To: rack hardware team
Subject: kick-off, sliding server rack rails

Our new 1U and 2U servers need a pair of sliding rails. Technicians mount and service servers alone, often without a toolbox, so fitting the rails, pulling the server out and taking it off must all work by hand.

**Rack.** EIA-310, 19 inch, with 9.5 mm square holes, posts 1.5 to 2.5 mm thick and a 450 mm opening. Customers' posts stand 680 to 800 mm apart, from the front face of the front post to the front face of the rear post. Rails must stay within one U (44.45 mm).

**Server.**
- Up to 30 kg, with its centre of mass 370 mm behind the front posts when home.
- Chassis 423 mm wide. Three studs a side (10 mm heads, 6.5 mm necks) sit 71.5, 349 and 592 mm behind the front posts and hold a rail's face 1 mm off the chassis.
- Each ear has an M5 thumb screw, in line with the rack's hole column at mid-U.

**Cable arm.** Our existing arm hangs up to 3 kg on the rear ends. Each of its two clips needs a 10 mm mouth that opens to at least 18 mm.

**Use.**
- At least 600 mm of travel.
- Right out, the server stays put until released. It can then go home or come off.
- At most 50 N to push a full server home, and at most 20 N on any release.
- Right out, it survives 200 N sideways at its front, and a 500 N forward pull that one rail may take alone.
- Dry indoor air, with a few pulls a year.

**Business.** 100,000 pairs a year, at a factory cost below 30 dollars a pair. A pair weighs at most 4 kg, because one person holds a rail up while fitting it.

Processes and suppliers are open.

The designer's answer:

**What a server hanging in the aisle does to a rail**

I rate the pair at 35 kg, to have something over the 30 kg asked. That is 172 N a rail. With 665 mm of travel the centre of mass hangs 295 mm ahead of the front posts, and this case sizes the slide.

A two-member slide is the cheapest layout. With an inner member 665 long and 600 mm of travel, only 67 mm would still overlap. A 30 kg server would then put 147 × 264 / 67 = 580 N on the last balls. I take three members: 320 mm of travel for the middle one and 345 for the inner one. The two groups of outer balls then stand 282 apart, and the rear group sees 147 × 352 / 282 = 183 N.

Plain sliding strips would save the balls. But the two groups press with 330 and 183 N a rail, so at a friction of 0.15 the outer stage of a pair alone needs about 150 N. The limit is 50 N, so the members roll on 3 mm balls. There are 11 a side in the outer stage, bunched toward the ends of the cage where the load is, and 24 a side in the inner.

Between the server's studs and the opening there is little width. The middle member's flange is therefore an S with one row of balls on each side of the same 1 mm wall. The slide is 10.44 thick and reaches 12.44 into the opening, which leaves 425.1 between the two faces for a chassis that needs 425.

On edge, the middle member bends with 172 × 352 = 60 N·m. Its web gives about 1,800 mm⁴ and its flanges 3,500, so at 15.7 from the centre the stress is about 180 MPa. Structural steel S355 yields at 355. Aluminium in the same section would droop three times as far. The middle and inner members are 1.0 strip and the outer one 1.2. Strip of 2 mm would add about 1.2 kg to a pair that I estimate at 3 kg, and break the 4 kg limit.

At this volume the members are pierced and roll-formed from coil, then zinc plated. That asks for one constant, symmetric section with holes away from the bends. The cost aim decides it: no machined races. The last rolls size the races, and each slide is then gauged and filled with the grade of ball that fits, in steps of 0.02.

**Two posts, no tools**

Both ends carry two headed steel pegs 31.75 apart. Their 9.2 collars sit in the 9.5 holes, and cones lead them in. The front pegs enter from the front, the rear ones from inside.

The front post takes any forward pull, so a sprung hook that load could work open is wrong there. A 1.5 steel plate slides 12 mm forward and closes 2.6 behind the flange, just over the thickest post. A 4.5 lock pin then clicks its collar into the plate's keyhole. At 500 N the pin bends with about 53 MPa. A button sinks the pin, and a coil spring throws the plate fully open, so it cannot stop half-way and look shut.

All of this sits in one zinc die casting with the spring's trough, the pin's boss and the M5 thread. Folded steel would need several brackets welded together. Side walls 8 deep take the sideways load into the outer member. Only the peg holes, the pin's bore and the thread are machined.

At the rear, the rail floats lengthwise and the post only has to be kept on its pegs. A steel hook rides over the post's edge and a leaf spring drops it back. A finger on its cross bar frees it with about 4 N.

Rails of fixed length would need a version for each cabinet depth. Instead a lipped channel telescopes in a groove behind the outer member, and a rivet in its slot stops it at 610 and 910. The groove is a rolled stiffener, continued by a clip that wraps the outer member's lips so that the spot welds are not peeled.

The section and the pegs are symmetric, so one rail turned over serves the other side. That is one set of tools and one stock number, again for cost. It also means that every latch must work either way up, so each has a spring.

**Staying out, going home, coming off**

A catch on the middle member is trapped between two pawls under the inner one. A green acetal tab slides 5 mm either way and moves a flat rod whose lobes lift one pawl: rearward lets the server home, forward lets it off. A single latch would be simpler, but releasing it to go home would also free the server to fall off. The rod's centring spring reaches about 7 N at full travel.

The middle member needs its own lock, or it runs back while someone feeds a server in. Its stud meets a stop plate as a sprung latch drops behind that plate's barb. The returning inner member trips the latch.

With the server off, the inner balls must not fall out, so the cage's pockets are 2.8 for 3 mm balls. A moulded acetal guide in the mouth takes about 2 mm of misalignment and leads the inner member in between the balls.

Pawls and the middle latch are stamped and case-hardened; the catch is hardened through. Brackets, hook and prongs come from progressive dies. Pivots are cold-headed shoulder rivets. Balls and the small leaf rivets are bought.

**Putting it together**

1. Rivet the clip, holder, pawls and their spring to the inner member, with the rod and its spring under the holder; snap in the tab; add the cage and greased balls.
2. Rivet stud, latch and prong to the middle member. Slide in the inner member, rivet the catch through a keyhole, and snap in the guide.
3. Weld the rear extension and rivet on its pegs, block, leaf and hook.
4. Weld stop plate, stiffener and edge clip to the outer member. Rivet on the housing and fit its spring, plate, slider, button and leaf.
5. Slide in the extension and set its stop rivet. Slide in the middle member with its balls, raise the stop tabs, and fit bumpers and outer prong.

**Check against the brief**

- One U: met. The brackets are 43 high, and 44.0 over the tails of the hook's pivot rivets.
- Posts 680 to 800 apart, 1.5 to 2.5 thick: met, with 610 to 910 available, and gaps of 2.6 at the front plate and 3.0 at the rear hook.
- Chassis and studs: met on nominal sizes, but with only 0.1 to spare across the opening, so the fit is to be tried in racks at the edge of their tolerance. EIA-310 lets the hole columns stand 1.6 closer. Even with the pegs' 0.3 of play, that leaves 423.8 for the 425: missed there. The slide must get thinner, or the buyer must say how narrow the customers' racks run; that question is open. Rivet heads and barbs stand up to 0.7 into the 1 mm gap.
- Ear screw: met, an M5 thread in the housing's nose at mid-U.
- Cable arm: both mouths are 10 wide and open to 18 or more. The 3 kg is to be tested.
- Travel 600: met, 665.
- Stays out, then goes home or comes off: met by the two pawls and the middle member's latch; to be tried either way up.
- 30 kg right out: the middle member has a factor of about two. The whole rail is to be proof-loaded.
- 200 N sideways: I estimate under 120 MPa in the housing. The middle member is much weaker sideways than on edge, and its bending that way must be worked out before release; to be tested.
- 500 N pull: the pin holds on paper, at 53 MPa. The stop stud's 3 mm shank shears with 500 / 7.07 = 71 MPa, but its bending is still to be calculated; the whole chain is to be tested, above all the sprung clip that alone keeps the chassis studs from sliding out of their keyholes.
- 50 N to push home: to be tested.
- Releases under 20 N: about 9 N on the button and 4 N on the hook by calculation; all are to be measured.
- By hand: button, slider, hook and tabs need no tool; one person doing the whole job is to be tried.
- 4 kg: about 3 kg estimated; to be weighed.
- 30 dollars: not costed, so open until parts, plating and assembly are priced. Rolled strip, one hand of rail and a single casting at the front post serve it.

I accept some weak spots. At 910 the extension overlaps its groove by only 109, and I estimate that its play lets the rail drop 0.7 to 0.9. At 680 the rail's tail stands 54 behind the rear post. The raceways are open and greased once, which suits only dry indoor air and a few pulls a year. The pegs fit square holes and nothing else.

design.py (build123d, millimetres) builds the pieces and their assembly, and ends with product, the parts list, where each made piece names the folder of its shop programs. Its other words: bodies: what moves as one, the first standing still; show: about six seconds of the product at work; stands: false if it is held, hung or bolted down; mounted: what a wall, door or bench holds; carries: the load of its use; yearly: how many are made in a year; spec: the ratings, loads, sizes and flows of such a product; tools: tool points with their payload. Part 1 of 2:

FILE: design.py
"""In a rail, x runs rearward from the face of the front rack post, y across, and z from the back of the outer member toward the chassis."""
from math import atan, copysign, cos, degrees, radians, sin, sqrt, tan

from build123d import *


# Rack: EIA-310, 9.5 square holes only, the outer two of one U 31.75 apart, 7.55 (8.35 at most) outboard of the post's edge; posts to 2.5 thick
PEG_Y, POST_EDGE, POST_SCATTER, POST_GAP = 31.75 / 2, -2, 0.8, 2.6
PEG_Z = POST_EDGE - 7.55
PEG_D, PEG_TIP_D, PEG_L, PEG_COLLAR, PEG_CONE, PEG_TAIL_D, PEG_GRIP = 9.2, 6.8, 7.5, 3.5, 2.4, 4, 4
DEPTH = 660
DEPTH_RANGE = (610, 910)
HALF_U, FOOT = 21.5, -16.5              # half height and reach of the two end brackets
RAIL_PITCH, RAIL_SHIFT = 45.2, 6.5

# Gauges of strip, bend radii and rivets
T, T_PLATE, T_LEVER, T_CAGE, T_STRIP, T_LEAF = 1, 1.2, 1.5, 0.3, 0.5, 0.6
BEND, ROLL_BEND, CATCH_BEND, LANCE_R, CORNER, CRIMP = 1.2, 0.8, 1.8, 0.5, 0.8, 0.6
RIVET_D, RIVET_HOLE, SHOULDER_D, SHOULDER_L, PIVOT_HOLE, SLOT_W = 3, 3.1, 4, 1.7, 4.2, 4.3

# Raceways: the middle member's flange is an S between the two rows of balls
# The last rolls size the races; after plating each slide is gauged and takes the grade of ball, in steps of 0.02, that fills them
BALL_D, RACE_R, WRAP, LIP_WRAP = 3, 1.52, 30, 20
NOSE, MIDDLE_Z, HAT_Z, HAT_Y = ROLL_BEND + T, 1.5, 3.1, 9.5
SIN, COS = sin(radians(WRAP)), cos(radians(WRAP))
INNER_BALL_Y = 13.2
OUTER_BALL_Y = INNER_BALL_Y + (2 * RACE_R + T) * COS
OUTER_BALL_Z = MIDDLE_Z + NOSE + (NOSE + RACE_R) * SIN
INNER_BALL_Z = OUTER_BALL_Z + (2 * RACE_R + T) * SIN
TOP = INNER_BALL_Z + (NOSE + RACE_R) * SIN + NOSE   # the chassis face
UNDER, DECK = TOP - T, HAT_Z + T                    # the inner web's underside, the middle web's top
INNER_BALLS = [250 + 12 * k for k in range(24)]
OUTER_BALLS = [*range(205, 230, 6), 358, *range(487, 512, 6)]   # bunched at the ends, which carry the load
CAGE_END, CAGE_FORK, CAGE_RIM, CAGE_POCKET, STRIP_POCKET = 5, 56, 2.2, 2.8, 3.1
CAGE_Z, CAGE_X = DECK + 0.15, (INNER_BALLS[0] - CAGE_END, INNER_BALLS[-1] + CAGE_END)
DETENT_REACH, DETENT_Y, DETENT_D, DETENT_H, LEAD_IN = 12, 6.5, 2, 0.45, (6, 0.4)

# Members
FRONT, OUTER_END, MIDDLE_END, TONGUE_END, INNER_FRONT, INNER_END = 34, 712, 688, 713, 36, 701
MIDDLE_STROKE, INNER_STROKE = 320, 345
KEYHOLES, KEY_D, KEY_W, KEY_RUN = (61.5, 339, 582), 11.5, 7, 10   # for the chassis maker's own studs
INNER_HOLES = {(104.5, -5.8): 3, (161, 0): 6, (460, 0): 4.5, (525, 0): 6, (644.5, 0): 6}
WINDOW, BRIDGE = (380, 395.5, -5, 3), (37.5, 43, -8.5, -6.3)
CLIP_RIVETS = [(99.5, 0), (109.5, 0)]
TAB_X, TAB_SLOT, TAB_SLOT_Y, ROD_TRAVEL = 132, (18.5, 4.2), 4.6, 5
LANCE_AT, LANCE_L, LANCE_ANGLE = (608, -1.3), 10, 20

# Entry guide in the middle member's mouth
ENTRY_X, ENTRY_Y, ENTRY_COLLAR_Y = (32, 63), 13.9, 15.5
ENTRY_PLAY, ENTRY_MOUTH_Y, ENTRY_FLOOR, ENTRY_BARB = 0.15, 14.3, (42, 0.9), (37.5, 41, 2.5, 0.8)

# Lock-out under the inner member
TRAP_X, PAWL_OFF, PIN_OFF, PIN_Y, PAWL_REACH, PAWL_TAIL, PAWL_LIFT, PAWL_SWING = 460, 24.5, 11.5, 4.2, 20, 12, 2.3, 11
CATCH_L, CATCH_FOOT, CATCH_Y, CATCH_RIVETS = 8, 17, -8.7, [(-4.5, -1.5), (4.5, -1.5)]
CATCH_X = TRAP_X + PAWL_OFF - PAWL_REACH - CATCH_L / 2 - INNER_STROKE
ROD_Y, ROD_TOOTH, ROD_BULGE, SHELF_Y = (6.3, 10.6), (144, 148), (19, 3), 10.2
HOLDER_X, HOLDER_T, HOLDER_PEGS, HOLDER_PEG_D = 301, 2.7, [(-22, -2.5), (-11, 1.5), (0, 0.5), (11, 1.5), (22, -2.5)], 2.5
GUIDE_X, GUIDE_ROOT, GUIDE_R, GUIDE_LEG = (385, 390.5), 5, 0.75, 3.5
ROD_SPRING_D, ROD_SPRING_L, ROD_SPRING_Y, ROD_WIRE = 3, 22, 6, 0.4
WIRE_D, WIRE_LEG, WIRE_ANGLE, LOOP_R, LOOP_RISE = 0.6, 8.5, 10, 2.4, 0.8
PAWL_TIP = Vector(PIN_OFF, 0, LOOP_RISE) + Vector(WIRE_LEG, -LOOP_R).rotate(Axis.Z, -WIRE_ANGLE)    # from midway between the pins
PAWL_TIPS, PAWL_SEAT = (Vector(-PAWL_TIP.X, PAWL_TIP.Y, PAWL_TIP.Z), PAWL_TIP), PIN_Y + PAWL_TIP.Y - WIRE_D / 2

# Latch that holds the middle member out
LATCH_AT, LATCH_SWING, LATCH_BLADE, LATCH_TRIP, LATCH_NOSE, LATCH_BACK = (633, -2.5), 5, 1.2, (-25, -20), (-35, -29), 3.7
LATCH_L, LATCH_TOE, LATCH_FLOAT, LATCH_PIN, LATCH_FINGER = 46.5, 2, 0.5, (610, 5.4), (16, 30)
LOOP_Z, LEG_ANGLES = DECK + 0.32, (35, 18)
LEG_SEATS = (OUTER_BALL_Y - RACE_R - T - 0.2 - LATCH_PIN[1], LATCH_AT[1] + LATCH_BACK + WIRE_D / 2 - LATCH_PIN[1])
LEG_TIPS = [Vector(-(LOOP_R + abs(y) * cos(radians(a))) / sin(radians(a)), y, z) for a, y, z in zip(LEG_ANGLES, LEG_SEATS, (0, LOOP_RISE))]
BARB_X, STUD_AT, STUD_D = LATCH_AT[0] + LATCH_NOSE[1] + 0.8 - MIDDLE_STROKE, (645, -6.3), 6

# Rear end of the members
PRONG_W, PRONG_GAP, PRONG_R, MIDDLE_PRONG_END, OUTER_PRONG_END = 15.5, 5, 2.5, 726, 734.5
MIDDLE_PRONG_RIVETS = [(x, y) for x in (674, 708.5) for y in (-4.5, 4.5)]
OUTER_PRONG_RIVETS = [(703, -12), (703, 12)]
BUMPER, STOP_ROOT, STOP_W, STOP_LEG, COUNTERSINK_D = 4, 5, 3, 2.5, 4.5
BUMPERS = [(MIDDLE_END + BUMPER, y) for y in (-12, 12)]     # their backs, on the stop tabs

# Depth adjustment behind the outer member
STIFFENER_X, EDGE_CLIP_END, EDGE_TAB, CHANNEL_X, DOUBLER_X, DEPTH_STOP = (88, 457), 497, (465, 471, 485), (138, 621), (263, 592), (490, 3.5)
GROOVE_Y, GROOVE_Z, PLAY, EDGE_PLAY, WALL_Y = 18, -6.6, 0.3, 0.1, 19.7
FLOOR_Z = -T_PLATE - PLAY               # the extension channel's face toward the rail
BRACKET_FRONT, COLLAR_TABS, COLLAR_WALL = 548, [(548, 556), (570, 580)], (592, 624)
HOOK_AT, HOOK_Y, HOOK_BAR_Z, HOOK_BARS, HOOK_SWING = (631, -8), 20.5, -5.5, [(639, 644), (669, 676)], 7
HOOK_RELIEF, HOOK_LOBE = 1, 0.6
EAR_Y, FLANGE_Y, FLANGE_TOP = 18.9, 20.1, -4.9
LEAF_W, LEAF_RIVETS, LEAF_ROOT, LEAF_H, LEAF_X = 12, [(0, 0), (7, 0)], 10, 2.8, 604
LEAF_R, LEAF_ANGLE, LEAF_FREE = 3, 5.2, 3

# Front housing and its securing plate
HOUSING_NOSE, HOUSING_STEP, HOUSING_END, HOUSING_WALL, DRAFT = -14.5, 11.5, 86, 2, 1
HOUSING_WINDOW, LANE_Y = (7.5, 12.8), 8.5
HOUSING_RIVETS = [(44, -8), (54, 8), (82, -8), (82, 8)]
EAR_SCREW, NOSE_WALL = 5, 4.5                               # M5 for the thumb screw in the server's ear
PAD_Z, BOSS_D, SINK_D, SINK_Z = -8, 8, 5.5, -0.6
PLATE_Z, PLATE_TRAVEL, OVERTRAVEL, PLATE_RIVETS = PAD_Z - 0.1, 12, 0.3, [(24, -14.5), (44, 8)]
PLATE_SPRING_D, PLATE_WIRE, PLATE_COILS, PLATE_FREE, SPRING_X = 5, 0.6, 34, 50, (39.5, 67.5)
SLIDER_X, SLIDER_SIZE, SLIDER_LEG, SLIDER_TAIL = 20, (9, 14), (6, 3.2), (3, 3.5)
BUTTON, BUTTON_TOP, BUTTON_T, BUTTON_TRAVEL, RECESS_X, LOCK_AT = (13.5, 31.5, 9.2, 19.4), 1.2, 1.4, 2.2, 23, (24.5, 14.3)
LOCK_D, LOCK_BORE, LOCK_COLLAR_D, LOCK_COLLAR_L, STUB_D, HUB_L = 4.5, 4.6, 7.5, 2.2, 2.5, 3.5
LOCK_DEPTH = PAD_Z - PLATE_Z + T_LEVER                      # how far the button sinks before the plate runs over the collar
STUDS, STUD_PIN_D, STUD_HEAD, BUTTON_LEAF_RISE = [(69, 13.8), (76, 13.8)], 2.5, (3.5, 0.6), 2.4
SEAT_Z = PAD_Z - LOCK_COLLAR_L - BUTTON_LEAF_RISE


def strip(t, path, start=(0, 0), heading=0):
    """Section of a bent strip along its middle line: in path a number is a flat, (angle, inside radius) a bend."""
    with BuildSketch() as sketch:
        with BuildLine():
            at = Vector(start)
            for leg in path:
                way = Vector(1, 0).rotate(Axis.Z, heading)
                if isinstance(leg, tuple):
                    at, heading = JernArc(at, way, leg[1] + t / 2, leg[0]) @ 1, heading + leg[0]
                else:
                    at = Line(at, at + way * leg) @ 1
        trace(line_width=t)
    return sketch.sketch


def channel(t, path, z, x0, x1):
    """A symmetric section from x0 to x1: path is one half, and z the underside of its web."""
    half = strip(t, path, (0, z + t / 2))
    with BuildPart() as part:
        with BuildSketch(Plane.YZ.offset(x0)):
            add(half)
            mirror(about=Plane.YZ)
        extrude(amount=x1 - x0)
    return part.part


def joggle(t, r, rise, angle):
    """The path of a step in a strip, and how far it runs."""
    a, middle, turn = radians(angle), r + t / 2, angle if rise > 0 else -angle
    flat = (abs(rise) - 2 * middle * (1 - cos(a))) / sin(a)
    return [(turn, r), flat, (-turn, r)], 2 * middle * sin(a) + flat * cos(a)


def patch(x0, x1, y0, y1, r=0, mode=Mode.ADD):
    """A rectangle between its edges, in the sketch at hand."""
    with Locations(((x0 + x1) / 2, (y0 + y1) / 2)):
        size = abs(x1 - x0), abs(y1 - y0)
        RectangleRounded(*size, r, mode=mode) if r else Rectangle(*size, mode=mode)


def outline(points, r=CORNER, mode=Mode.ADD):
    """A polygon with round corners, in the sketch at hand."""
    with BuildSketch() as sketch:
        with BuildLine():
            FilletPolyline(*points, radius=r, close=True) if r else Polyline(*points, close=True)
        make_face()
    add(sketch.sketch, mode=mode)


def both_sides(half):
    return half + [(x, -y) for x, y in reversed(half)]


def rounds(points, d, mode=Mode.ADD):
    with Locations(*points):
        Circle(d / 2, mode=mode)


def lance(sheet, root, t, width, angle, leg, r=LANCE_R):
    """The sheet with a tab cut free along -x of the root plane, and bent at that plane's origin."""
    with BuildPart() as part:
        add(sheet)
        with BuildSketch(root):
            patch(-radians(abs(angle)) * (r + t / 2) - leg, 0, 0, t)
        extrude(amount=width, mode=Mode.SUBTRACT)
        with BuildSketch(root):
            add(strip(t, [(angle, r), leg], (0, t / 2), 180))
        extrude(amount=width)
    return part.part


def half_shear(part, region, shift):
    """The part with the metal in a region pushed aside, as a staking punch leaves it."""
    return part - region + Pos(shift) * (part & region)


def wire_loop(centre, start, turn, rise):
    """Points of a loop that winds anticlockwise from an angle, and climbs."""
    return [Vector(centre) + Vector(LOOP_R, 0, rise * k / 8).rotate(Axis.Z, start + turn * k / 8) for k in range(9)]


def turned(profile):
    """A round piece from its (radius, z) corners."""
    with BuildPart() as part:
        with BuildSketch(Plane.XZ):
            outline([(0, profile[0][1]), *profile, (0, profile[-1][1])], r=0)
        revolve(axis=Axis.Z)
    return part.part


def groove(z):
    """Half section of a lipped groove for the extension channel, hung from a web with its underside at z."""
    return [GROOVE_Y - T, (-90, T), z - GROOVE_Z - 2 * T, (-90, T), 3]


# The three members and their cages

def make_outer_member(staked=True):
    middle, slope = BEND + T_PLATE / 2, 90 - WRAP
    flat = (OUTER_BALL_Z - (RACE_R + T_PLATE / 2) * SIN - T_PLATE / 2 - middle * (1 - SIN)) / COS
    web = OUTER_BALL_Y + (RACE_R + T_PLATE / 2 - middle) * COS - flat * SIN
    with BuildPart() as part:
        add(channel(T_PLATE, [web, (slope, BEND), flat, (2 * WRAP, RACE_R), 1.3], 0, FRONT, OUTER_END))
        with BuildSketch():
            for reach, wide in ((0, SLIDER_SIZE[1]), SLIDER_TAIL):      # room for the open slider
                patch(FRONT - 2, SLIDER_X + PLATE_TRAVEL + SLIDER_SIZE[0] / 2 + reach + 1, -wide / 2 - 0.5, wide / 2 + 0.5, 1)
            rounds([*HOUSING_RIVETS, DEPTH_STOP, *OUTER_PRONG_RIVETS], RIVET_HOLE)
            rounds(PLATE_RIVETS[1:], SINK_D)    # for the riveting punch
        extrude(amount=T_PLATE, mode=Mode.SUBTRACT)
        with Locations(Plane.YX), Locations(*[(y, x) for x, y in OUTER_PRONG_RIVETS]):
            CounterSinkHole(RIVET_HOLE / 2, COUNTERSINK_D / 2, T_PLATE, 90)
    member = part.part
    for x, y in BUMPERS if staked else ():  # stop tabs with wide roots, raised once the middle member is in
        for width, leg in ((STOP_ROOT, 0.3), (STOP_W, STOP_LEG)):
            member = lance(member, Plane(Pos(x + T_PLATE + LANCE_R, y + width / 2) * Plane.XZ.location), T_PLATE, width, -90, leg)
    return member


def make_middle_member(staked=True):
    step, run = joggle(T, ROLL_BEND, MIDDLE_Z - HAT_Z, 40)
    nose_y = OUTER_BALL_Y - (NOSE + RACE_R) * COS
    path = [HAT_Y, *step, nose_y - HAT_Y - run, (90 + WRAP, ROLL_BEND), (-2 * WRAP, RACE_R), (2 * WRAP, RACE_R), 1.1]
    (x, y), (nose0, nose1), (barb0, barb1, barb_y, _) = LATCH_AT, LATCH_NOSE, ENTRY_BARB
    swung = Vector(nose0, LATCH_BLADE - 0.6).rotate(Axis.Z, LATCH_SWING)
    with BuildPart() as part:
        add(channel(T, path, HAT_Z, FRONT, TONGUE_END))
        with BuildSketch():
            for side in (-1, 1):
                patch(MIDDLE_END, TONGUE_END + 2, side * 8.5, side * 20)
            rounds([(CATCH_X + u, v) for u, v in CATCH_RIVETS] + [LATCH_AT, LATCH_PIN, STUD_AT, *MIDDLE_PRONG_RIVETS], RIVET_HOLE)
            patch(x + nose0 - 0.3, x + nose1 + LATCH_TOE + 0.3, y + swung.Y, y + 3.5, 0.5)  # the latch's nose swings in here
            patch(barb0 - 0.2, barb1 + 0.3, -barb_y - 0.7, barb_y + 0.7, 0.5)   # for the entry guide's barb
        extrude(amount=TOP, mode=Mode.SUBTRACT)
    member = part.part
    if not staked:
        return member
    for side in (-1, 1):    # crimps at the ends of the races, and stops that set the inner cage as the rail shuts
        member = half_shear(member, Pos(MIDDLE_END - 3, side * 15, INNER_BALL_Z + 2) * Box(6, 3, 4), (0, -side * CRIMP, 0))
        member = half_shear(member, Pos(MIDDLE_END - 10, side * 15, OUTER_BALL_Z) * Box(4, 3, 1.6), (0, side * CRIMP, 0))
        member = half_shear(member, Pos(CAGE_X[1] + 0.5 + 1.5, side * 5.5, DECK) * Box(3, 5, 3 * T), (0, 0, CRIMP))
    # A dimple holds the inner cage forward, against the catch, while the server is out
    dimple = Pos(CATCH_X + CATCH_FOOT / 2 - DETENT_REACH, DETENT_Y) * turned([(DETENT_D / 2, 0), (DETENT_D / 2 - 0.3, DETENT_H)])
    return member + Pos(Z=DECK) * dimple - Pos(Z=HAT_Z) * dimple


def make_inner_member(staked=True):
    path = [INNER_BALL_Y - (NOSE + RACE_R) * COS, (-90 - WRAP, ROLL_BEND), (WRAP + LIP_WRAP, RACE_R), 1.05]
    with BuildPart() as part:
        add(channel(T, path, UNDER, INNER_FRONT, INNER_END))
        with BuildSketch(Plane.XY.offset(UNDER)):
            patch(*WINDOW, 1)
            patch(*GUIDE_X, GUIDE_ROOT, GUIDE_ROOT - radians(180) * (GUIDE_R + T / 2) - GUIDE_LEG, mode=Mode.SUBTRACT)
            rounds([(x, 0) for x in KEYHOLES], KEY_D)
            with Locations(*[(x + KEY_RUN / 2, 0) for x in KEYHOLES]):
                SlotCenterToCenter(KEY_RUN, KEY_W)
            fillet([v for v in vertices() for x in KEYHOLES if 0 < v.X - x < KEY_D / 2], 3)
            with Locations((TAB_X, -TAB_SLOT_Y), (TAB_X, TAB_SLOT_Y)):
                RectangleRounded(*TAB_SLOT, 1)
            for at, d in INNER_HOLES.items():
                rounds([at], d)
            rounds(CLIP_RIVETS + LOCK_RIVETS, RIVET_HOLE)
            rounds([(HOLDER_X + x, y) for x, y in HOLDER_PEGS], HOLDER_PEG_D + 0.1)
        extrude(amount=T, mode=Mode.SUBTRACT)
    if not staked:
        return part.part
    # A slanted lance trips the middle latch, and the tab in the window is folded over the pull rod
    slant, guide = Pos(*LANCE_AT, UNDER) * Rot(Z=-LANCE_ANGLE) * Pos(-1.5, LANCE_R), Pos(GUIDE_X[0], GUIDE_ROOT, UNDER)
    member = lance(part.part, Plane(slant * Plane.YZ.location), T, LANCE_L, 90, 1.5)
    member = lance(member, Plane(guide * Plane.YZ.location), T, GUIDE_X[1] - GUIDE_X[0], 180, GUIDE_LEG, GUIDE_R)
    long, deep = LEAD_IN
    for side in (-1, 1):    # the races' rear ends are swaged inward, which leads them in between the balls
        end = Pos(INNER_END, side * INNER_BALL_Y, INNER_BALL_Z - BALL_D / 2) * Box(2 * long, 2 * BALL_D, 2 * BALL_D)
        member = member - end + Solid.extrude((member & end).faces().sort_by(Axis.X)[0], (long, -side * deep, 0))
    x0, x1, y0, y1 = BRIDGE
    return half_shear(member, Pos((x0 + x1) / 2, (y0 + y1) / 2, TOP) * Box(x1 - x0, y1 - y0, 3 * T), (0, 0, -CRIMP))


def make_inner_cage():
    """Its flanges stand inboard of the balls, with pockets smaller than a ball: the balls stay in when the inner member is out."""
    (x0, x1), detent = CAGE_X, CAGE_X[0] + CAGE_FORK - DETENT_REACH
    path = [INNER_BALL_Y - 0.55 - 2 * T_CAGE, (90, T_CAGE), INNER_BALL_Z + CAGE_RIM - CAGE_Z - 2 * T_CAGE]
    with BuildPart() as part:
        add(channel(T_CAGE, path, CAGE_Z, x0, x1))
        with BuildSketch(Plane.XZ):
            rounds([(x, INNER_BALL_Z) for x in INNER_BALLS], CAGE_POCKET)
        extrude(amount=HALF_U, both=True, mode=Mode.SUBTRACT)
        with BuildSketch():
            patch(x0 - 2, x0 + CAGE_FORK, -10.3, 10.3, 1)   # forked to pass the catch; the tongue in the fork clicks over the dimple
            patch(detent - 2.2, x0 + CAGE_FORK + 2, DETENT_Y - 2.5, DETENT_Y + 2.5, 1, Mode.SUBTRACT)
            rounds([(detent, DETENT_Y)], DETENT_D + 0.2)
        extrude(amount=TOP, mode=Mode.SUBTRACT)
    return part.part


def make_cage_strip():
    with BuildPart() as part:
        with BuildSketch():
            patch(OUTER_BALLS[0] - CAGE_END, OUTER_BALLS[-1] + CAGE_END, -CAGE_RIM, CAGE_RIM, CORNER)
            rounds([(x, 0) for x in OUTER_BALLS], STRIP_POCKET, Mode.SUBTRACT)
        extrude(amount=T_STRIP / 2, both=True)
    return part.part


def make_entry_guide():
    """Its ribs fill the races ahead of the cage and funnel the inner member in between the balls. Its collars bear on the middle member's end."""
    (x0, x1), (floor_end, floor_t), (barb0, barb1, barb_y, barb_h) = ENTRY_X, ENTRY_FLOOR, ENTRY_BARB
    inside, top, floor = INNER_BALL_Y - (NOSE + RACE_R) * COS + NOSE + ENTRY_PLAY, INNER_BALL_Z + CAGE_RIM, DECK + floor_t
    with BuildPart() as part:
        with BuildSketch(Plane.YZ.offset(FRONT)):
            patch(inside, ENTRY_Y, DECK, top)
            rounds([(INNER_BALL_Y + ENTRY_PLAY / 2, INNER_BALL_Z)], BALL_D - ENTRY_PLAY)
            mirror(about=Plane.YZ)
        extrude(amount=x1 - FRONT)
        with BuildSketch(Plane.XY.offset(HAT_Z)):
            patch(x0, FRONT, -ENTRY_COLLAR_Y, ENTRY_COLLAR_Y)
        extrude(amount=top - HAT_Z)
        with BuildSketch():     # funnel, and ramps onto the ribs' beads
            outline(both_sides([(x0, ENTRY_MOUTH_Y), (FRONT + 1.5, inside), (floor_end + 1, inside), (floor_end + 6, inside - 0.6)]), r=0)
        extrude(amount=TOP, mode=Mode.SUBTRACT)
        with BuildSketch(Plane.XZ):     # ramps for the inner member's lips
            outline([(x0, HAT_Z), (FRONT, HAT_Z), (FRONT, floor), (x0, DECK)], r=0)
        extrude(amount=ENTRY_COLLAR_Y, both=True)
        with BuildSketch(Plane.XY.offset(DECK)):    # floor
            patch(FRONT, floor_end, -ENTRY_Y, ENTRY_Y)
        extrude(amount=floor_t)
        with BuildSketch(Plane.XZ):     # barb
            outline([(barb0, DECK), (barb0, DECK - barb_h), (barb0 + 1, DECK - barb_h), (barb1, DECK)], r=0)
        extrude(amount=barb_y, both=True)
        with BuildSketch():     # room for the thumb on the slider
            patch(x0, FRONT, -HAT_Y, HAT_Y)
        extrude(amount=TOP, mode=Mode.SUBTRACT)
    return part.part

# Stud clip and lock-out

def make_stud_clip():
    """Its bow presses it under the web, round the head of the first chassis stud; its lip takes a finger."""
    bow = [(5, LEAF_R), 7.5, (-10, LEAF_R), 7.5, (5, LEAF_R)]
    with BuildPart() as part:
        with BuildSketch(Plane.XZ):
            add(strip(T_LEAF, [19, *bow, 27.5, (30, LEAF_R), 3], (CLIP_RIVETS[1][0] + 4.5, -T_LEAF / 2), 180))
        extrude(amount=7.5, both=True)
        with BuildSketch():
            rounds([(KEYHOLES[0] + KEY_RUN, 0)], KEY_D - 0.5)
            rounds(CLIP_RIVETS, RIVET_HOLE)
        extrude(amount=-T_LEAF, mode=Mode.SUBTRACT)
    return part.part


def make_pawl():
    """The face of its nose is struck about the pivot, so the catch cannot cam it open; the pull rod works on its tail."""
    tail, lean = (-PAWL_TAIL, ROD_Y[0] - 1.5), -2 * CATCH_Y / PAWL_REACH
    with BuildPart() as part:
        with BuildSketch():
            outline([(0, PAWL_SEAT), (6, PAWL_SEAT), (PAWL_REACH + 1.2, -4), (PAWL_REACH + lean, CATCH_Y + 2), (PAWL_REACH - lean, CATCH_Y - 2),
                     (16.5, CATCH_Y - 2), (10, -6.5), (0, -4)], 0.75)
            Circle(4)
            SlotCenterPoint(Vector(tail) / 2, tail, 3)
            fillet([v for v in vertices() if abs(Vector(v).length - 4) < 0.01 and -4 < v.X < -2], 0.75)
            Circle(PIVOT_HOLE / 2, mode=Mode.SUBTRACT)
        extrude(amount=T_LEVER / 2, both=True)
    return part.part


def make_pawl_spring():
    """A double torsion spring: a loop round each pin, under its head, and a leg on each pawl, next to the web."""
    turn = 360 - WIRE_ANGLE
    front, rear = wire_loop((-PIN_OFF, 0, LOOP_RISE), WIRE_ANGLE - 90, turn, -LOOP_RISE), wire_loop((PIN_OFF, 0, 0), -90, turn, LOOP_RISE)
    with BuildPart() as part:
        with BuildLine():
            lines = Line(PAWL_TIPS[0], front[0]), Line(front[-1], rear[0]), Line(rear[-1], PAWL_TIPS[1])
            Spline(front, tangents=[lines[0] % 0, lines[1] % 0], tangent_scalars=(1, 1))
            Spline(rear, tangents=[lines[1] % 0, lines[2] % 0], tangent_scalars=(1, 1))
        with BuildSketch(Plane(lines[0] @ 0, z_dir=lines[0] % 0)):
            Circle(WIRE_D / 2)
        sweep()
    return part.part


def make_pull_rod():
    """Pushed rearward, its front lobe lifts the front pawl and the server can go home; pulled, the rear lobe lets it come right out."""
    (y0, y1), (half, bulge), (tooth0, tooth1) = ROD_Y, ROD_BULGE, ROD_TOOTH
    foot = PAWL_OFF + PAWL_TAIL + 1
    waist = PIN_Y + LOOP_R + WIRE_D / 2 + 0.1   # passes the loops of the pawl spring
    lobe = [(PAWL_OFF - 3, waist), (PAWL_OFF, y0), (foot, y0), (foot + 3.2, y0 - PAWL_LIFT), (foot + 9, y0 - PAWL_LIFT)]
    with BuildPart() as part:
        with BuildSketch():
            outline([(tooth0, y1), (tooth0, 0), (tooth1, 0), (tooth1, y0),
                     (HOLDER_X - half, y0), (HOLDER_X - half, bulge), (HOLDER_X + half, bulge), (HOLDER_X + half, y0),
                     (TRAP_X - foot - 12, y0), *[(TRAP_X - x, y) for x, y in reversed(lobe)], *[(TRAP_X + x, y) for x, y in lobe],
                     (TRAP_X + foot + 9, y1)], 0.6)
            with Locations((HOLDER_X, ROD_SPRING_Y)):
                RectangleRounded(ROD_SPRING_L, ROD_SPRING_D + 0.2, 0.3, mode=Mode.SUBTRACT)
        extrude(amount=-T_PLATE)
    return part.part


def make_rod_holder(staked=True):
    """Carries the rod, stops it both ways and cradles its centring spring; five pegs are peened over the inner web."""
    half, stop, shelf, low = 27, ROD_BULGE[0] + ROD_TRAVEL, -T_PLATE - 0.2, -ROD_SPRING_D - 0.05
    head_d, head_h = HOLDER_PEG_D + 0.8, 0.7
    with BuildPart() as part:
        with BuildSketch():
            patch(-half, half, -5, SHELF_Y, 1)
        extrude(amount=-HOLDER_T, taper=-DRAFT)
        with BuildSketch(Plane.XY.offset(-HOLDER_T)), Locations((0, ROD_SPRING_Y)):
            RectangleRounded(ROD_SPRING_L + 3, ROD_SPRING_D + 2.6, 1)
        extrude(amount=-1.4, taper=2 * DRAFT)
        for reach, edge in ((half + 1, ROD_Y[0]), (stop, ROD_BULGE[1])):
            with BuildSketch(Plane.XY.offset(shelf)):
                patch(-reach, reach, edge - 0.2, SHELF_Y + 1, 0.4)
            extrude(amount=-shelf, taper=-DRAFT, mode=Mode.SUBTRACT)
        with BuildSketch(Plane.XY.offset(low)), Locations((0, ROD_SPRING_Y)):
            RectangleRounded(ROD_SPRING_L, ROD_SPRING_D + 0.2, 0.3)
        extrude(amount=-low, taper=-DRAFT, mode=Mode.SUBTRACT)
        with BuildSketch():
            rounds(HOLDER_PEGS, HOLDER_PEG_D)
        extrude(amount=T if staked else T + head_h * (head_d / HOLDER_PEG_D) ** 2)
        if staked:
            with BuildSketch(Plane.XY.offset(T)):
                rounds(HOLDER_PEGS, head_d)
            extrude(amount=head_h)
    return part.part


def make_release_tab():
    """Snaps into the two slots of the inner web by barbs on springy bars; a groove takes the rod's tooth."""
    floor, thick, edge = -T_PLATE - 0.25, 1.4, TAB_SLOT_Y - TAB_SLOT[1] / 2 + 0.1
    tooth0, tooth1 = (x - TAB_X for x in ROD_TOOTH)
    with BuildPart() as part:
        with BuildSketch(Plane.XY.offset(floor)):
            patch(-12, tooth1 + 2.5, -8, SHELF_Y, 1.5)
            for side in (-1, 1):
                for y in (edge - 1.2, edge + 1.6):
                    patch(-8, 8, side * y, side * (y + 1.2), 0.5, Mode.SUBTRACT)
        extrude(amount=-thick)
        with BuildSketch(Plane.XY.offset(floor)):
            for x in (-11, tooth0 - 1.7, tooth1 + 0.1):
                patch(x, x + 1.6, -6.5, ROD_Y[0] - 0.3, 0.4)
        extrude(amount=-floor - 0.1)
        with BuildSketch(Plane.XY.offset(floor - thick)):   # grip ribs
            for x in (-10.5, 9.5, 12.5, 15.5):
                patch(x, x + 1, -6.5, 8.5)
        extrude(amount=-0.5)
        with BuildSketch(Plane.YZ):
            outline([(edge, floor), (edge + 1.6, floor), (edge + 1.6, T + 0.7), (edge + 0.2, T + 0.7), (edge - 0.5, T + 0.3),
                     (edge - 0.5, T + 0.1), (edge, T + 0.1)], r=0)
            mirror(about=Plane.YZ)
        extrude(amount=3.5, both=True)
    return part.part


def make_catch():
    """Its upright blade is trapped between the pawls."""
    root, back, half = CATCH_Y + CATCH_BEND, 2.5, CATCH_FOOT / 2
    side = [(half, back), (half, root + 1), (CATCH_L / 2, root + 1), (CATCH_L / 2, CATCH_Y - 3)]
    with BuildPart() as part:
        with BuildSketch(Plane.YZ):
            add(strip(T_PLATE, [back - root, (-90, CATCH_BEND), UNDER - 0.3 - DECK - T_PLATE - CATCH_BEND], (back, T_PLATE / 2), 180))
        extrude(amount=half, both=True)
        with BuildSketch():
            outline([(-x, y) for x, y in side] + side[::-1])
            rounds(CATCH_RIVETS, RIVET_HOLE, Mode.SUBTRACT)
        extrude(amount=TOP, mode=Mode.INTERSECT)
    return part.part


# Middle latch and rear end

def make_middle_latch():
    """The lance holds its upright blade aside while the rail is shut. Its nose reaches down to the stop plate, and a toe under the web keeps it there.
    The pivot is a short slot: under load the nose bears on the end of its window, and the arm carries none of it.
    With the server out, a finger on the tab at its tail lets the middle member go home."""
    root, toe, low = LATCH_BLADE - T, LATCH_NOSE[0] - LATCH_TOE, MIDDLE_Z - DECK - 0.1
    pad, back, tall = toe - 2.5, 4, UNDER - DECK - 0.4 - T_LEVER - T
    with BuildPart() as part:
        with BuildSketch():
            outline([(5, -5), (5, -1), (LATCH_FINGER[1] + 1.5, -1), (LATCH_FINGER[1] + 1.5, back), (-4, back), (-4, root), (pad, root), (pad, LATCH_BACK),
                     (-LATCH_L, LATCH_BACK), (-LATCH_L, -1.5), (LATCH_NOSE[1], -5)])
            SlotCenterPoint((LATCH_FLOAT / 2, 0), (LATCH_FLOAT, 0), PIVOT_HOLE, mode=Mode.SUBTRACT)
        extrude(amount=T_LEVER)
        for (x0, x1), edge, turn, leg in ((LATCH_TRIP, root, 90, tall), (LATCH_NOSE, root, -90, -low - T), (LATCH_FINGER, back, 90, tall)):
            with BuildSketch(Plane.YZ.offset(x0)):
                add(strip(T_LEVER, [(turn, T), leg], (edge, T_LEVER / 2)))
            extrude(amount=x1 - x0)
        with BuildSketch(Plane.XZ.offset(-LATCH_BLADE)):
            patch(toe, LATCH_NOSE[0] + 2, low, -T - 0.25, 0.5)
        extrude(amount=-T_LEVER)
    return part.part


def make_latch_spring():
    """A loop round its pin, with crossed legs: the lower bears on the middle member's wall, the upper on the latch."""
    points = wire_loop((0, 0, 0), -90 - LEG_ANGLES[0], 180 + sum(LEG_ANGLES), LOOP_RISE)
    with BuildPart() as part:
        with BuildLine():
            lower = Line(LEG_TIPS[0], points[0])
            upper = Line(points[-1], LEG_TIPS[1])
            Spline(points, tangents=[lower % 0, upper % 0], tangent_scalars=(1, 1))
        with BuildSketch(Plane(lower @ 0, z_dir=lower % 0)):
            Circle(WIRE_D / 2)
        sweep()
    return part.part


def make_stop_plate():
    """The latch's nose rides up the ramp and drops behind the barb as the stop stud meets the plate's rear end."""
    end, lane = STUD_AT[0] - STUD_D / 2 - MIDDLE_STROKE - BARB_X, -5.1
    with BuildPart() as part:
        with BuildSketch():
            outline([(-24, -10), (end, -10), (end, lane), (12, lane), (2.5, -2), (0, -2), (0, lane), (-11, lane), (-11, 2), (-24, 2)], 0.6)
        extrude(amount=T_PLATE)
    return part.part


def make_middle_prong():
    """Takes the cable arm's inner clip; its front edges stop the inner member, and its long foot stiffens the tongue."""
    base, x0, x1, tip = 8, INNER_END, INNER_END + 10, MIDDLE_PRONG_END - 7.5
    step, run = joggle(T_PLATE, T, 3.8, 75)
    with BuildPart() as part:
        add(channel(T_PLATE, [base, *step], 0, x0, x1))
        with BuildSketch():
            patch(MIDDLE_PRONG_RIVETS[0][0] - 6, tip - 1.5, -base, base, CORNER)
        extrude(amount=T_PLATE)
        with BuildSketch(Plane.XY.offset(3.8)):
            patch(x0, x1, base + run, base + run + 1)
            outline([(x0, base + run), (tip, base + run), (tip, PRONG_GAP), (MIDDLE_PRONG_END, PRONG_GAP), (MIDDLE_PRONG_END, PRONG_W), (x0, PRONG_W)], 1)
            mirror(about=Plane.XZ)
            patch(x0, MIDDLE_PRONG_END, -PRONG_W, PRONG_W, PRONG_R, Mode.INTERSECT)
        extrude(amount=T_PLATE)
        with BuildSketch():
            rounds(MIDDLE_PRONG_RIVETS, RIVET_HOLE)
            rounds([(x1, 0)], 2.5)
        extrude(amount=T_PLATE, mode=Mode.SUBTRACT)
    return part.part


def make_outer_prong():
    """Takes the cable arm's outer clip; its fork passes the middle member's tongue."""
    x0, x1, tip = OUTER_PRONG_RIVETS[0][0] - 6, OUTER_PRONG_END, OUTER_PRONG_END - 7.5
    with BuildPart() as part:
        with BuildSketch(Plane.XZ):
            add(strip(T_PLATE, [TONGUE_END + 0.5 - x0, *joggle(T_PLATE, BEND, 1.2, 30)[0], x1 - TONGUE_END], (x0, T_PLATE / 2)))
        extrude(amount=PRONG_W, both=True)
        with BuildSketch():
            outline(both_sides([(OUTER_END, 8), (x0, 8), (x0, PRONG_W), (x1, PRONG_W), (x1, PRONG_GAP), (tip, PRONG_GAP), (tip, 9), (tip - 5.5, 9)]), 1.2)
            patch(x0, x1, -PRONG_W, PRONG_W, PRONG_R, Mode.INTERSECT)
            rounds(OUTER_PRONG_RIVETS, RIVET_HOLE, Mode.SUBTRACT)
        extrude(amount=TOP, mode=Mode.INTERSECT)
    return part.part


def make_bumper():
    """Stands before a stop tab; its stem is pressed into the tab's opening."""
    with BuildPart() as part:
        with BuildSketch():
            patch(-BUMPER, 0, -BUMPER / 2, BUMPER / 2, 0.6)
        extrude(amount=STOP_LEG)
        with BuildSketch():
            patch(-2.6, -0.1, -STOP_W / 2 - 0.2, STOP_W / 2 + 0.2, 0.6)
        extrude(amount=-T_PLATE)
    return part.part


# Depth adjustment and rear post

def make_stiffener():
    return channel(T_PLATE, groove(-T_PLATE), -T_PLATE, *STIFFENER_X)


def make_edge_clip():
    """Hooks over the outer member's lips so that the extension cannot peel it off. Its groove carries on the stiffener's."""
    x0, x1, (tab0, hook0, tab1) = STIFFENER_X[1], EDGE_CLIP_END, EDGE_TAB
    with BuildPart() as part:
        with BuildSketch():
            patch(x0, x1, T - GROOVE_Y, GROOVE_Y - T)
        extrude(amount=-T_PLATE)
        add(channel(T_PLATE, [WALL_Y - T, (90, T), 5.7, (90, T), 1.6], -T_PLATE, tab0, tab1))
        with BuildSketch(Plane.XZ):     # the hooks' slanted fronts
            outline([(tab0, 2), (hook0, 6), (hook0, TOP), (tab0, TOP)], r=0)
        extrude(amount=HALF_U, both=True, mode=Mode.SUBTRACT)
        for a, b in ((x0, tab0 - 1.5), (tab1 + 1.5, x1)):
            add(channel(T_PLATE, groove(-T_PLATE), -T_PLATE, a, b))
        with Locations(DEPTH_STOP):
            Hole(RIVET_HOLE / 2)
    return part.part


def make_extension_channel():
    """A lipped channel, close in its groove the way the weight acts."""
    path = [GROOVE_Y - EDGE_PLAY - T_PLATE - T, (-90, T), FLOOR_Z - GROOVE_Z - PLAY - 2 * (T_PLATE + T), (-90, T), 1.4]
    short, long = (depth - DEPTH for depth in DEPTH_RANGE)
    with BuildPart() as part:
        add(channel(T_PLATE, path, FLOOR_Z - T_PLATE, *CHANNEL_X))
        with BuildSketch():
            with Locations((DEPTH_STOP[0] - (short + long) / 2, DEPTH_STOP[1])):    # its ends stop the extension
                SlotOverall(long - short + SHOULDER_D, SLOT_W)
            rounds([(LEAF_X + x, y) for x, y in LEAF_RIVETS], 2.1)
        extrude(amount=FOOT, mode=Mode.SUBTRACT)
    return part.part


def make_doubler():
    """A top hat that closes the channel's long slot."""
    step, run = joggle(T, T, 2, 45)
    return channel(T, [7.5, *step, 6.6 - run], FLOOR_Z - T_PLATE - T - 2, *DOUBLER_X)


def make_rear_bracket():
    web, (x, z) = GROOVE_Y - T, HOOK_AT
    rest, guard, finger = HOOK_BAR_Z - T, HOOK_BAR_Z + 1.7, HOOK_BARS[0][0] + 2.5
    with BuildPart() as part:
        with BuildSketch(Plane.XZ):
            add(strip(T_PLATE, [DEPTH - T_PLATE - BEND - BRACKET_FRONT, (-90, BEND), 3], (BRACKET_FRONT, FLOOR_Z + T_PLATE / 2)))
        extrude(amount=web, both=True)
        with BuildSketch(Plane.YZ.offset(DEPTH)):
            patch(-FLANGE_Y, FLANGE_Y, FOOT, FLANGE_TOP, CORNER)
            rounds([(-PEG_Y, PEG_Z), (PEG_Y, PEG_Z)], PEG_TAIL_D + 0.1, Mode.SUBTRACT)
        extrude(amount=-T_PLATE)
        for span in COLLAR_TABS:
            add(channel(T_PLATE, groove(FLOOR_Z), FLOOR_Z, *span))
        add(channel(T_PLATE, [WALL_Y - T, (90, T), 4.5], FLOOR_Z, *COLLAR_WALL))
        add(channel(T_PLATE, [EAR_Y - T, (-90, T)], FLOOR_Z, x - 4.5, finger))
        for side in (-1, 1):    # ears for the hook, whose front bar swings between their two fingers
            with BuildSketch(Plane.XZ.offset(side * EAR_Y)):
                outline([(x - 4.5, FLOOR_Z), (finger, FLOOR_Z), (finger, guard), (x + 4.5, guard), (x + 4.5, rest), (finger, rest), (finger, z - 2),
                         (x + 4.5, z - 4.5), (x - 4.5, z - 4.5)])
                patch(x - 5, finger + 1, FLOOR_Z - T, 0, mode=Mode.SUBTRACT)
                rounds([HOOK_AT], PIVOT_HOLE, Mode.SUBTRACT)
            extrude(amount=side * T_PLATE)
        with BuildSketch():
            patch(LEAF_X - 3, LEAF_X + LEAF_RIVETS[1][0] + 3, -3, 3, 2)     # room for the leaf's rivets
        extrude(amount=FLOOR_Z, mode=Mode.SUBTRACT)
    return part.part


def make_peg_block():
    """Backs the rear flange; z runs forward from the flange, y is the rail's z."""
    wall, cups = PEG_GRIP - T_PLATE, [(-PEG_Y, PEG_Z), (PEG_Y, PEG_Z)]
    with BuildPart() as part:
        with BuildSketch():
            patch(-FLANGE_Y, FLANGE_Y, FOOT + 1, FLANGE_TOP, 1)
        extrude(amount=wall, taper=DRAFT)
        with BuildSketch():
            for side in (-1, 1):
                patch(side * 10.5, side * FLANGE_Y, FOOT + 1, FLANGE_TOP, 1)
        extrude(amount=11, taper=DRAFT)
        with BuildSketch(Plane.XY.offset(wall)):
            rounds(cups, 6)
        extrude(amount=11, taper=-DRAFT, mode=Mode.SUBTRACT)
        with BuildSketch():
            rounds(cups, PEG_TAIL_D + 0.1)
        extrude(amount=wall, mode=Mode.SUBTRACT)
    return part.part


def make_rear_hook():
    """The post's edge rides up the two ramps and over the rear bar, and drops into the notches.
    The ramps stand proud of the bar, behind a relief narrower than the thinnest post."""
    (x, z), root, deep = HOOK_AT, HOOK_BAR_Z + T, HOOK_BAR_Z - T
    (front0, _), (_, rear1), notch0, notch1 = *HOOK_BARS, DEPTH - 1, DEPTH + POST_GAP + 0.4
    with BuildPart() as part:
        for span in HOOK_BARS:
            add(channel(T, [HOOK_Y - T, (90, T)], deep, *span))
        with BuildSketch(Plane.XY.offset(deep)):    # the front bar is two tabs that meet under the leaf
            patch(*HOOK_BARS[0], -1, 1)
        extrude(amount=T, mode=Mode.SUBTRACT)
        for side in (-1, 1):
            with BuildSketch(Plane.XZ.offset(side * HOOK_Y)):
                outline([(x - 4, z - 4), (x + 5, z - 4), (x + 5, root),
                         (notch0, root), (notch0, POST_EDGE + 0.3), (notch1, POST_EDGE + 0.3), (notch1, root),
                         (rear1 + HOOK_RELIEF, root), (rear1 + HOOK_RELIEF, deep - HOOK_LOBE), (rear1 + 3, deep - HOOK_LOBE),
                         (rear1 + 9, -1.2), (rear1 + 9, 3), (front0, 3), (x - 4, z + 4)], 0.5)
                rounds([HOOK_AT], RIVET_HOLE, Mode.SUBTRACT)
            extrude(amount=side * T)
    return part.part


def make_leaf_spring():
    """Returns the rear hook."""
    step, _ = joggle(T_LEAF, LEAF_R, LEAF_H - T_LEAF, LEAF_ANGLE)
    with BuildPart() as part:
        with BuildSketch(Plane.XZ):
            add(strip(T_LEAF, [LEAF_ROOT + 3, *step, 7], (-3, T_LEAF / 2)))
        extrude(amount=LEAF_W / 2, both=True)
        with Locations(*LEAF_RIVETS):
            Hole(2.1 / 2)
    return part.part


def make_peg(staked=True):
    """Its collar fills a 9.5 square hole (EIA-310) and its cone leads in; the tail is peened over."""
    tail, head_r, head_h = PEG_TAIL_D / 2, 2.8, 1.2
    end = [(head_r, -PEG_GRIP - head_h), (head_r, -PEG_GRIP), (tail, -PEG_GRIP)] if staked else [(tail, -PEG_GRIP - head_h * (head_r / tail) ** 2)]
    return turned([*end, (tail, 0), (PEG_D / 2, 0), (PEG_D / 2, PEG_COLLAR), (PEG_TIP_D / 2, PEG_COLLAR + PEG_CONE),
                   (PEG_TIP_D / 2, PEG_L - 1), (PEG_TIP_D / 2 - 0.55, PEG_L)])

# Front post

def make_front_housing(drilled=True, staked=True):
    """Wraps round the front post; the middle member runs out over its face. Deep side walls carry the side load, and the securing plate slides on them."""
    (b0, b1, c0, c1), wall, thin = BUTTON, HOUSING_WALL, POST_EDGE + POST_SCATTER
    lean, nose, floor = -PEG_Z * tan(radians(DRAFT / 2)), HOUSING_NOSE + 0.6, BUTTON_TOP - BUTTON_T - BUTTON_TRAVEL
    trough = SPRING_X[0], SPRING_X[1] + T_LEVER + PLATE_TRAVEL, -PLATE_SPRING_D / 2 - 0.2, PLATE_SPRING_D / 2 + 0.2
    with BuildPart() as part:
        with BuildSketch():     # side walls
            for side in (-1, 1):
                patch(HOUSING_STEP, HOUSING_END - 0.5, side * (WALL_Y - wall - 0.2), side * WALL_Y, 0.5)
        extrude(amount=PAD_Z, taper=DRAFT)
        with BuildSketch(Plane.XZ):
            outline([(HOUSING_STEP - 1, -wall), (HOUSING_STEP - 1, PAD_Z), (HOUSING_STEP + 4, PAD_Z), (HOUSING_STEP + 0.5, -wall)], r=0)
        extrude(amount=HALF_U, both=True, mode=Mode.SUBTRACT)
        with BuildSketch():     # web, thinner where it passes the post's edge
            patch(HOUSING_NOSE + 1, HOUSING_END, -HALF_U, HALF_U, 1)
            patch(HOUSING_NOSE, 0, -11, 11, 0.8)
        extrude(amount=thin, taper=DRAFT)
        with BuildSketch():
            patch(HOUSING_STEP - 0.5, HOUSING_END, -HALF_U, HALF_U, 1)
        extrude(amount=-wall, taper=DRAFT)
        with BuildSketch():     # flange for the pegs
            patch(-PEG_GRIP - lean, lean, 0.6 - HALF_U, HALF_U - 0.6, 0.8)
        extrude(amount=FOOT, taper=DRAFT / 2)
        with BuildSketch():     # nose, a box between the pegs
            patch(nose, -2, -10, 10, 1)
            patch(nose + NOSE_WALL, -PEG_GRIP + 0.5, wall - 10, 10 - wall, 0.8, Mode.SUBTRACT)
        extrude(amount=FOOT + 1, taper=DRAFT)
        backs = part.faces().filter_by(Plane.XY).filter_by_position(Axis.Z, thin, thin)
        fillet([edge for back in backs for root in back.inner_wires() for edge in root.edges()], 0.4)
        with BuildSketch():     # under the button's pocket
            patch(b0 - 1.5, b1 + 2, c0 - 2, HALF_U - 0.5, 1.5)
        extrude(amount=floor - 1.6, taper=DRAFT)
        with BuildSketch():     # trough for the plate's spring
            patch(trough[0] - wall, trough[1] + wall, trough[2] - 1.8, trough[3] + 1.8, 1)
        extrude(amount=PAD_Z, taper=DRAFT)
        with BuildSketch():     # bosses for the lock pin and the plate's rivets, tied to the walls
            for (x, y), tie in zip([LOCK_AT, *PLATE_RIVETS], (WALL_Y - 0.3, 0.3 - WALL_Y, trough[3] + 0.2)):
                patch(x - BOSS_D / 2, x + BOSS_D / 2, tie, y + copysign(BOSS_D / 2, y - tie), 1.5)
        extrude(amount=PAD_Z, taper=DRAFT)
        with BuildSketch(Plane.XY.offset(-wall)):
            patch(*trough, 0.2)
        extrude(amount=PAD_Z, taper=-DRAFT, mode=Mode.SUBTRACT)
        with BuildSketch(), Locations(sum(map(Vector, STUDS), Vector()) / 2):    # seat for the button's leaf
            SlotCenterToCenter(STUDS[1][0] - STUDS[0][0], 4.2)
        extrude(amount=SEAT_Z, taper=DRAFT)
        backs = part.faces().filter_by(Plane.XY).filter_by_position(Axis.Z, -wall, -wall)
        fillet([edge for edge in backs.edges() if edge.center().X > FRONT + 1 and abs(edge.center().Y) < WALL_Y - 1 and edge.center().X < HOUSING_END - 1], 0.4)
        with BuildSketch(Plane.XY.offset(SEAT_Z)):
            rounds(STUDS, STUD_PIN_D)
        extrude(amount=-T_LEAF - (0 if staked else STUD_HEAD[1] * (STUD_HEAD[0] / STUD_PIN_D) ** 2))
        if staked:
            with BuildSketch(Plane.XY.offset(SEAT_Z - T_LEAF)):
                rounds(STUDS, STUD_HEAD[0])
            extrude(amount=-STUD_HEAD[1])
        with BuildSketch():     # raised face
            patch(-2, HOUSING_STEP, -WALL_Y - 0.5, WALL_Y + 0.5)
        extrude(amount=BUTTON_TOP, taper=DRAFT)
        chamfer(part.edges().filter_by(Axis.Y).group_by(Axis.Z)[-1], 0.7)
        for side in (-1, 1):
            with BuildSketch():     # lands beside the slider's lane, and ribs on the nose
                patch(HOUSING_STEP - 1, FRONT - 0.5, side * LANE_Y, side * (WALL_Y + 0.5))
                patch(nose, -1, side * LANE_Y, side * (LANE_Y + 1.6))
            extrude(amount=0.5, taper=3 * DRAFT)
            with BuildSketch():     # rims that hug the outer member
                patch(-5, HOUSING_END - 1, side * WALL_Y, side * HALF_U)
            extrude(amount=3, taper=DRAFT)
            with BuildSketch():     # stops for the cage strips
                patch(FRONT - 2, FRONT, side * (OUTER_BALL_Y - 0.6), side * (WALL_Y + 0.5))
            extrude(amount=OUTER_BALL_Z + 0.5, taper=DRAFT)
            with BuildSketch():     # lugs at the tip
                patch(HOUSING_NOSE - 2, -PEG_GRIP - 1.5, side * 17, side * HALF_U, 2)
            extrude(amount=2, both=True, taper=DRAFT)
        with BuildSketch(Plane.XY.offset(floor)):   # pocket for the button
            patch(b0 - 0.15, b1 + 0.15, c0 - 0.15, c1 + 0.15, 1)
        extrude(amount=BUTTON_TOP - floor, taper=-2 * DRAFT, mode=Mode.SUBTRACT)
        with BuildSketch(Plane.XY.offset(SINK_Z)):
            rounds(PLATE_RIVETS, SINK_D)
        extrude(amount=2, taper=-3 * DRAFT, mode=Mode.SUBTRACT)
        with BuildSketch():     # window, slot for the slider, and holes
            patch(*HOUSING_WINDOW, 0.5 - LANE_Y, LANE_Y - 0.5, 1.5)
            patch(SLIDER_X - SLIDER_LEG[0] / 2 - 0.5, SLIDER_X + SLIDER_LEG[0] / 2 + PLATE_TRAVEL + 0.5, -2.1, 2.1, 0.5)
            rounds(HOUSING_RIVETS, RIVET_HOLE)
        extrude(amount=wall + 0.1, both=True, taper=-2 * DRAFT, mode=Mode.SUBTRACT)
        with BuildSketch():
            rounds(PLATE_RIVETS, RIVET_HOLE)
            rounds([] if drilled else [LOCK_AT], LOCK_BORE - 0.7)
        extrude(amount=PAD_Z, taper=-DRAFT, mode=Mode.SUBTRACT)
        if drilled:
            with BuildSketch():
                rounds([LOCK_AT], LOCK_BORE)
            extrude(amount=PAD_Z, mode=Mode.SUBTRACT)
            with BuildSketch(Plane.YZ.offset(1)):
                rounds([(-PEG_Y, PEG_Z), (PEG_Y, PEG_Z)], PEG_TAIL_D + 0.1)
                rounds([(0, PEG_Z)], EAR_SCREW)
            extrude(amount=HOUSING_NOSE - 1, mode=Mode.SUBTRACT)
    return part.part


def make_securing_plate():
    """Pushed forward, it closes behind the front post until the lock pin's collar clicks into the keyhole; let go, its spring throws it open."""
    (x, y), root, neck, half, tail = LOCK_AT, POST_GAP + T_LEVER + BEND, 11, HALF_U - 0.3, SPRING_X[1] - BEND
    front, hole, slot = PEG_L + 0.5, LOCK_COLLAR_D / 2 + 0.15, LOCK_D / 2 + 0.15
    seat = sqrt(hole ** 2 - slot ** 2) - sqrt(LOCK_COLLAR_D ** 2 / 4 - slot ** 2)   # the keyhole's shoulders bear on the collar
    with BuildPart() as part:
        with BuildSketch(Plane.XZ):
            add(strip(T_LEVER, [1.5, (90, BEND), PLATE_Z - FOOT - T_LEVER - BEND - 1], (root + 1.5, -T_LEVER / 2), 180))
        extrude(amount=neck, both=True)
        with BuildSketch(Plane.XZ):     # tab that the spring bears on
            add(strip(T_LEVER, [3, (90, BEND), -PLATE_Z - HOUSING_WALL - BEND - 0.4], (tail - 3, -T_LEVER / 2)))
        extrude(amount=PLATE_SPRING_D / 2, both=True)
        with BuildSketch():
            outline([(root + 0.3, -neck), (root + 0.3, neck), (front, neck), (front, half), (31, half), (37, 13), (49, 13), (54, 4.5),
                     (tail - 0.3, 4.5), (tail - 0.3, -4.5), (40, -4.5), (30, -WALL_Y), (front, -WALL_Y), (front, -neck)], CORNER)
            rounds([(x + seat, y)], 2 * hole, Mode.SUBTRACT)
            with Locations((x - PLATE_TRAVEL / 2, y)):
                SlotCenterToCenter(PLATE_TRAVEL, 2 * slot, mode=Mode.SUBTRACT)
            with Locations(*[(u - PLATE_TRAVEL / 2, v) for u, v in PLATE_RIVETS]):
                SlotOverall(PLATE_TRAVEL + SHOULDER_D + 2 * OVERTRAVEL, SLOT_W, mode=Mode.SUBTRACT)
            with Locations((SLIDER_X, 0)):
                Rectangle(*SLIDER_LEG, mode=Mode.SUBTRACT)
        extrude(amount=-T_LEVER)
    return part.part


def make_slider():
    """Thumb pad of the securing plate, on two snap legs that take the thumb's push on edge."""
    (long, wide), edge, under = SLIDER_SIZE, SLIDER_LEG[1] / 2 - 0.05, PLATE_Z - T_LEVER - 0.1
    with BuildPart() as part:
        with BuildSketch(Plane.YZ):
            patch(-wide / 2, wide / 2, 0.1, 2)
        extrude(amount=long / 2, both=True, taper=DRAFT)
        with BuildSketch(Plane.XZ):
            outline([(long / 2, 1.2), (long / 2, 2), (long / 2 - 2, 2)], r=0)
        extrude(amount=wide, both=True, mode=Mode.SUBTRACT)
        with BuildSketch(Plane.YZ):
            patch(-SLIDER_TAIL[1] / 2, SLIDER_TAIL[1] / 2, 0.1, 1.5)
        extrude(amount=long / 2 + SLIDER_TAIL[0], taper=DRAFT)
        with BuildSketch(Plane.YZ):
            outline([(edge - 1, 0.5), (edge, 0.5), (edge, under), (edge + 0.45, under), (edge + 0.45, under - 0.5),
                     (edge - 0.2, under - 2), (edge - 1, under - 2)], r=0)
            mirror(about=Plane.YZ)
        extrude(amount=SLIDER_LEG[0] / 2 - 0.1, both=True)
    return part.part


def make_button():
    """Its hub is pressed on the lock pin's knurled stub, and follows the pin down its bore."""
    with BuildPart() as part:
        with BuildSketch():
            patch(*BUTTON, 1)
        extrude(amount=-BUTTON_T)
        with BuildSketch():
            rounds([LOCK_AT], LOCK_D - 0.1)
        extrude(amount=-HUB_L)
        with BuildSketch(), Locations((RECESS_X, LOCK_AT[1])):
            RectangleRounded(6.5, 4, 0.5)
        extrude(amount=-0.5, mode=Mode.SUBTRACT)
        with Locations(LOCK_AT):
            Hole((STUB_D - 0.08) / 2)
    return part.part


def make_lock_pin():  # below the button
    r, stub, collar, low = LOCK_D / 2, STUB_D / 2, LOCK_COLLAR_D / 2, -LOCK_COLLAR_L
    seat, top = BUTTON_TOP - HUB_L - PAD_Z, BUTTON_TOP - 0.6 - PAD_Z
    return turned([(1, low), (collar, low + 0.4), (collar, -0.3), (collar - 0.3, 0), (r, 0), (r, seat - 0.3), (r - 0.3, seat),
                   (stub, seat), (stub, top - 0.4), (stub - 0.2, top)])


def leaf_angle(pressed):
    return degrees(atan((BUTTON_LEAF_RISE - pressed) / (STUDS[0][0] - 2 - LOCK_AT[0])))


def make_button_leaf(pressed=0):
    """Lifts the lock pin. The same leaf lies flatter while an open plate keeps the pin pressed."""
    root, x, y = STUDS[0][0] - 3, LOCK_AT[0], STUDS[0][1]
    with BuildPart() as part:
        with BuildSketch(Plane.XZ.offset(-y)):
            add(strip(T_LEAF, [STUDS[1][0] + 3 - root, (-leaf_angle(pressed), LEAF_R), root - x + 3], (STUDS[1][0] + 3, -T_LEAF / 2), 180))
        extrude(amount=LEAF_W / 2, both=True)
        with Locations(*STUDS):
            Hole(STUD_PIN_D / 2 + 0.05)
    return part.part


# Springs, balls and rivets

def make_coil_spring(d, wire, length):
    with BuildPart() as part:
        with BuildSketch():
            Circle(d / 2)
            Circle(d / 2 - wire, mode=Mode.SUBTRACT)
        extrude(amount=length)
    return part.part


def make_ball():
    with BuildPart() as part:
        Sphere(BALL_D / 2)
    return part.part
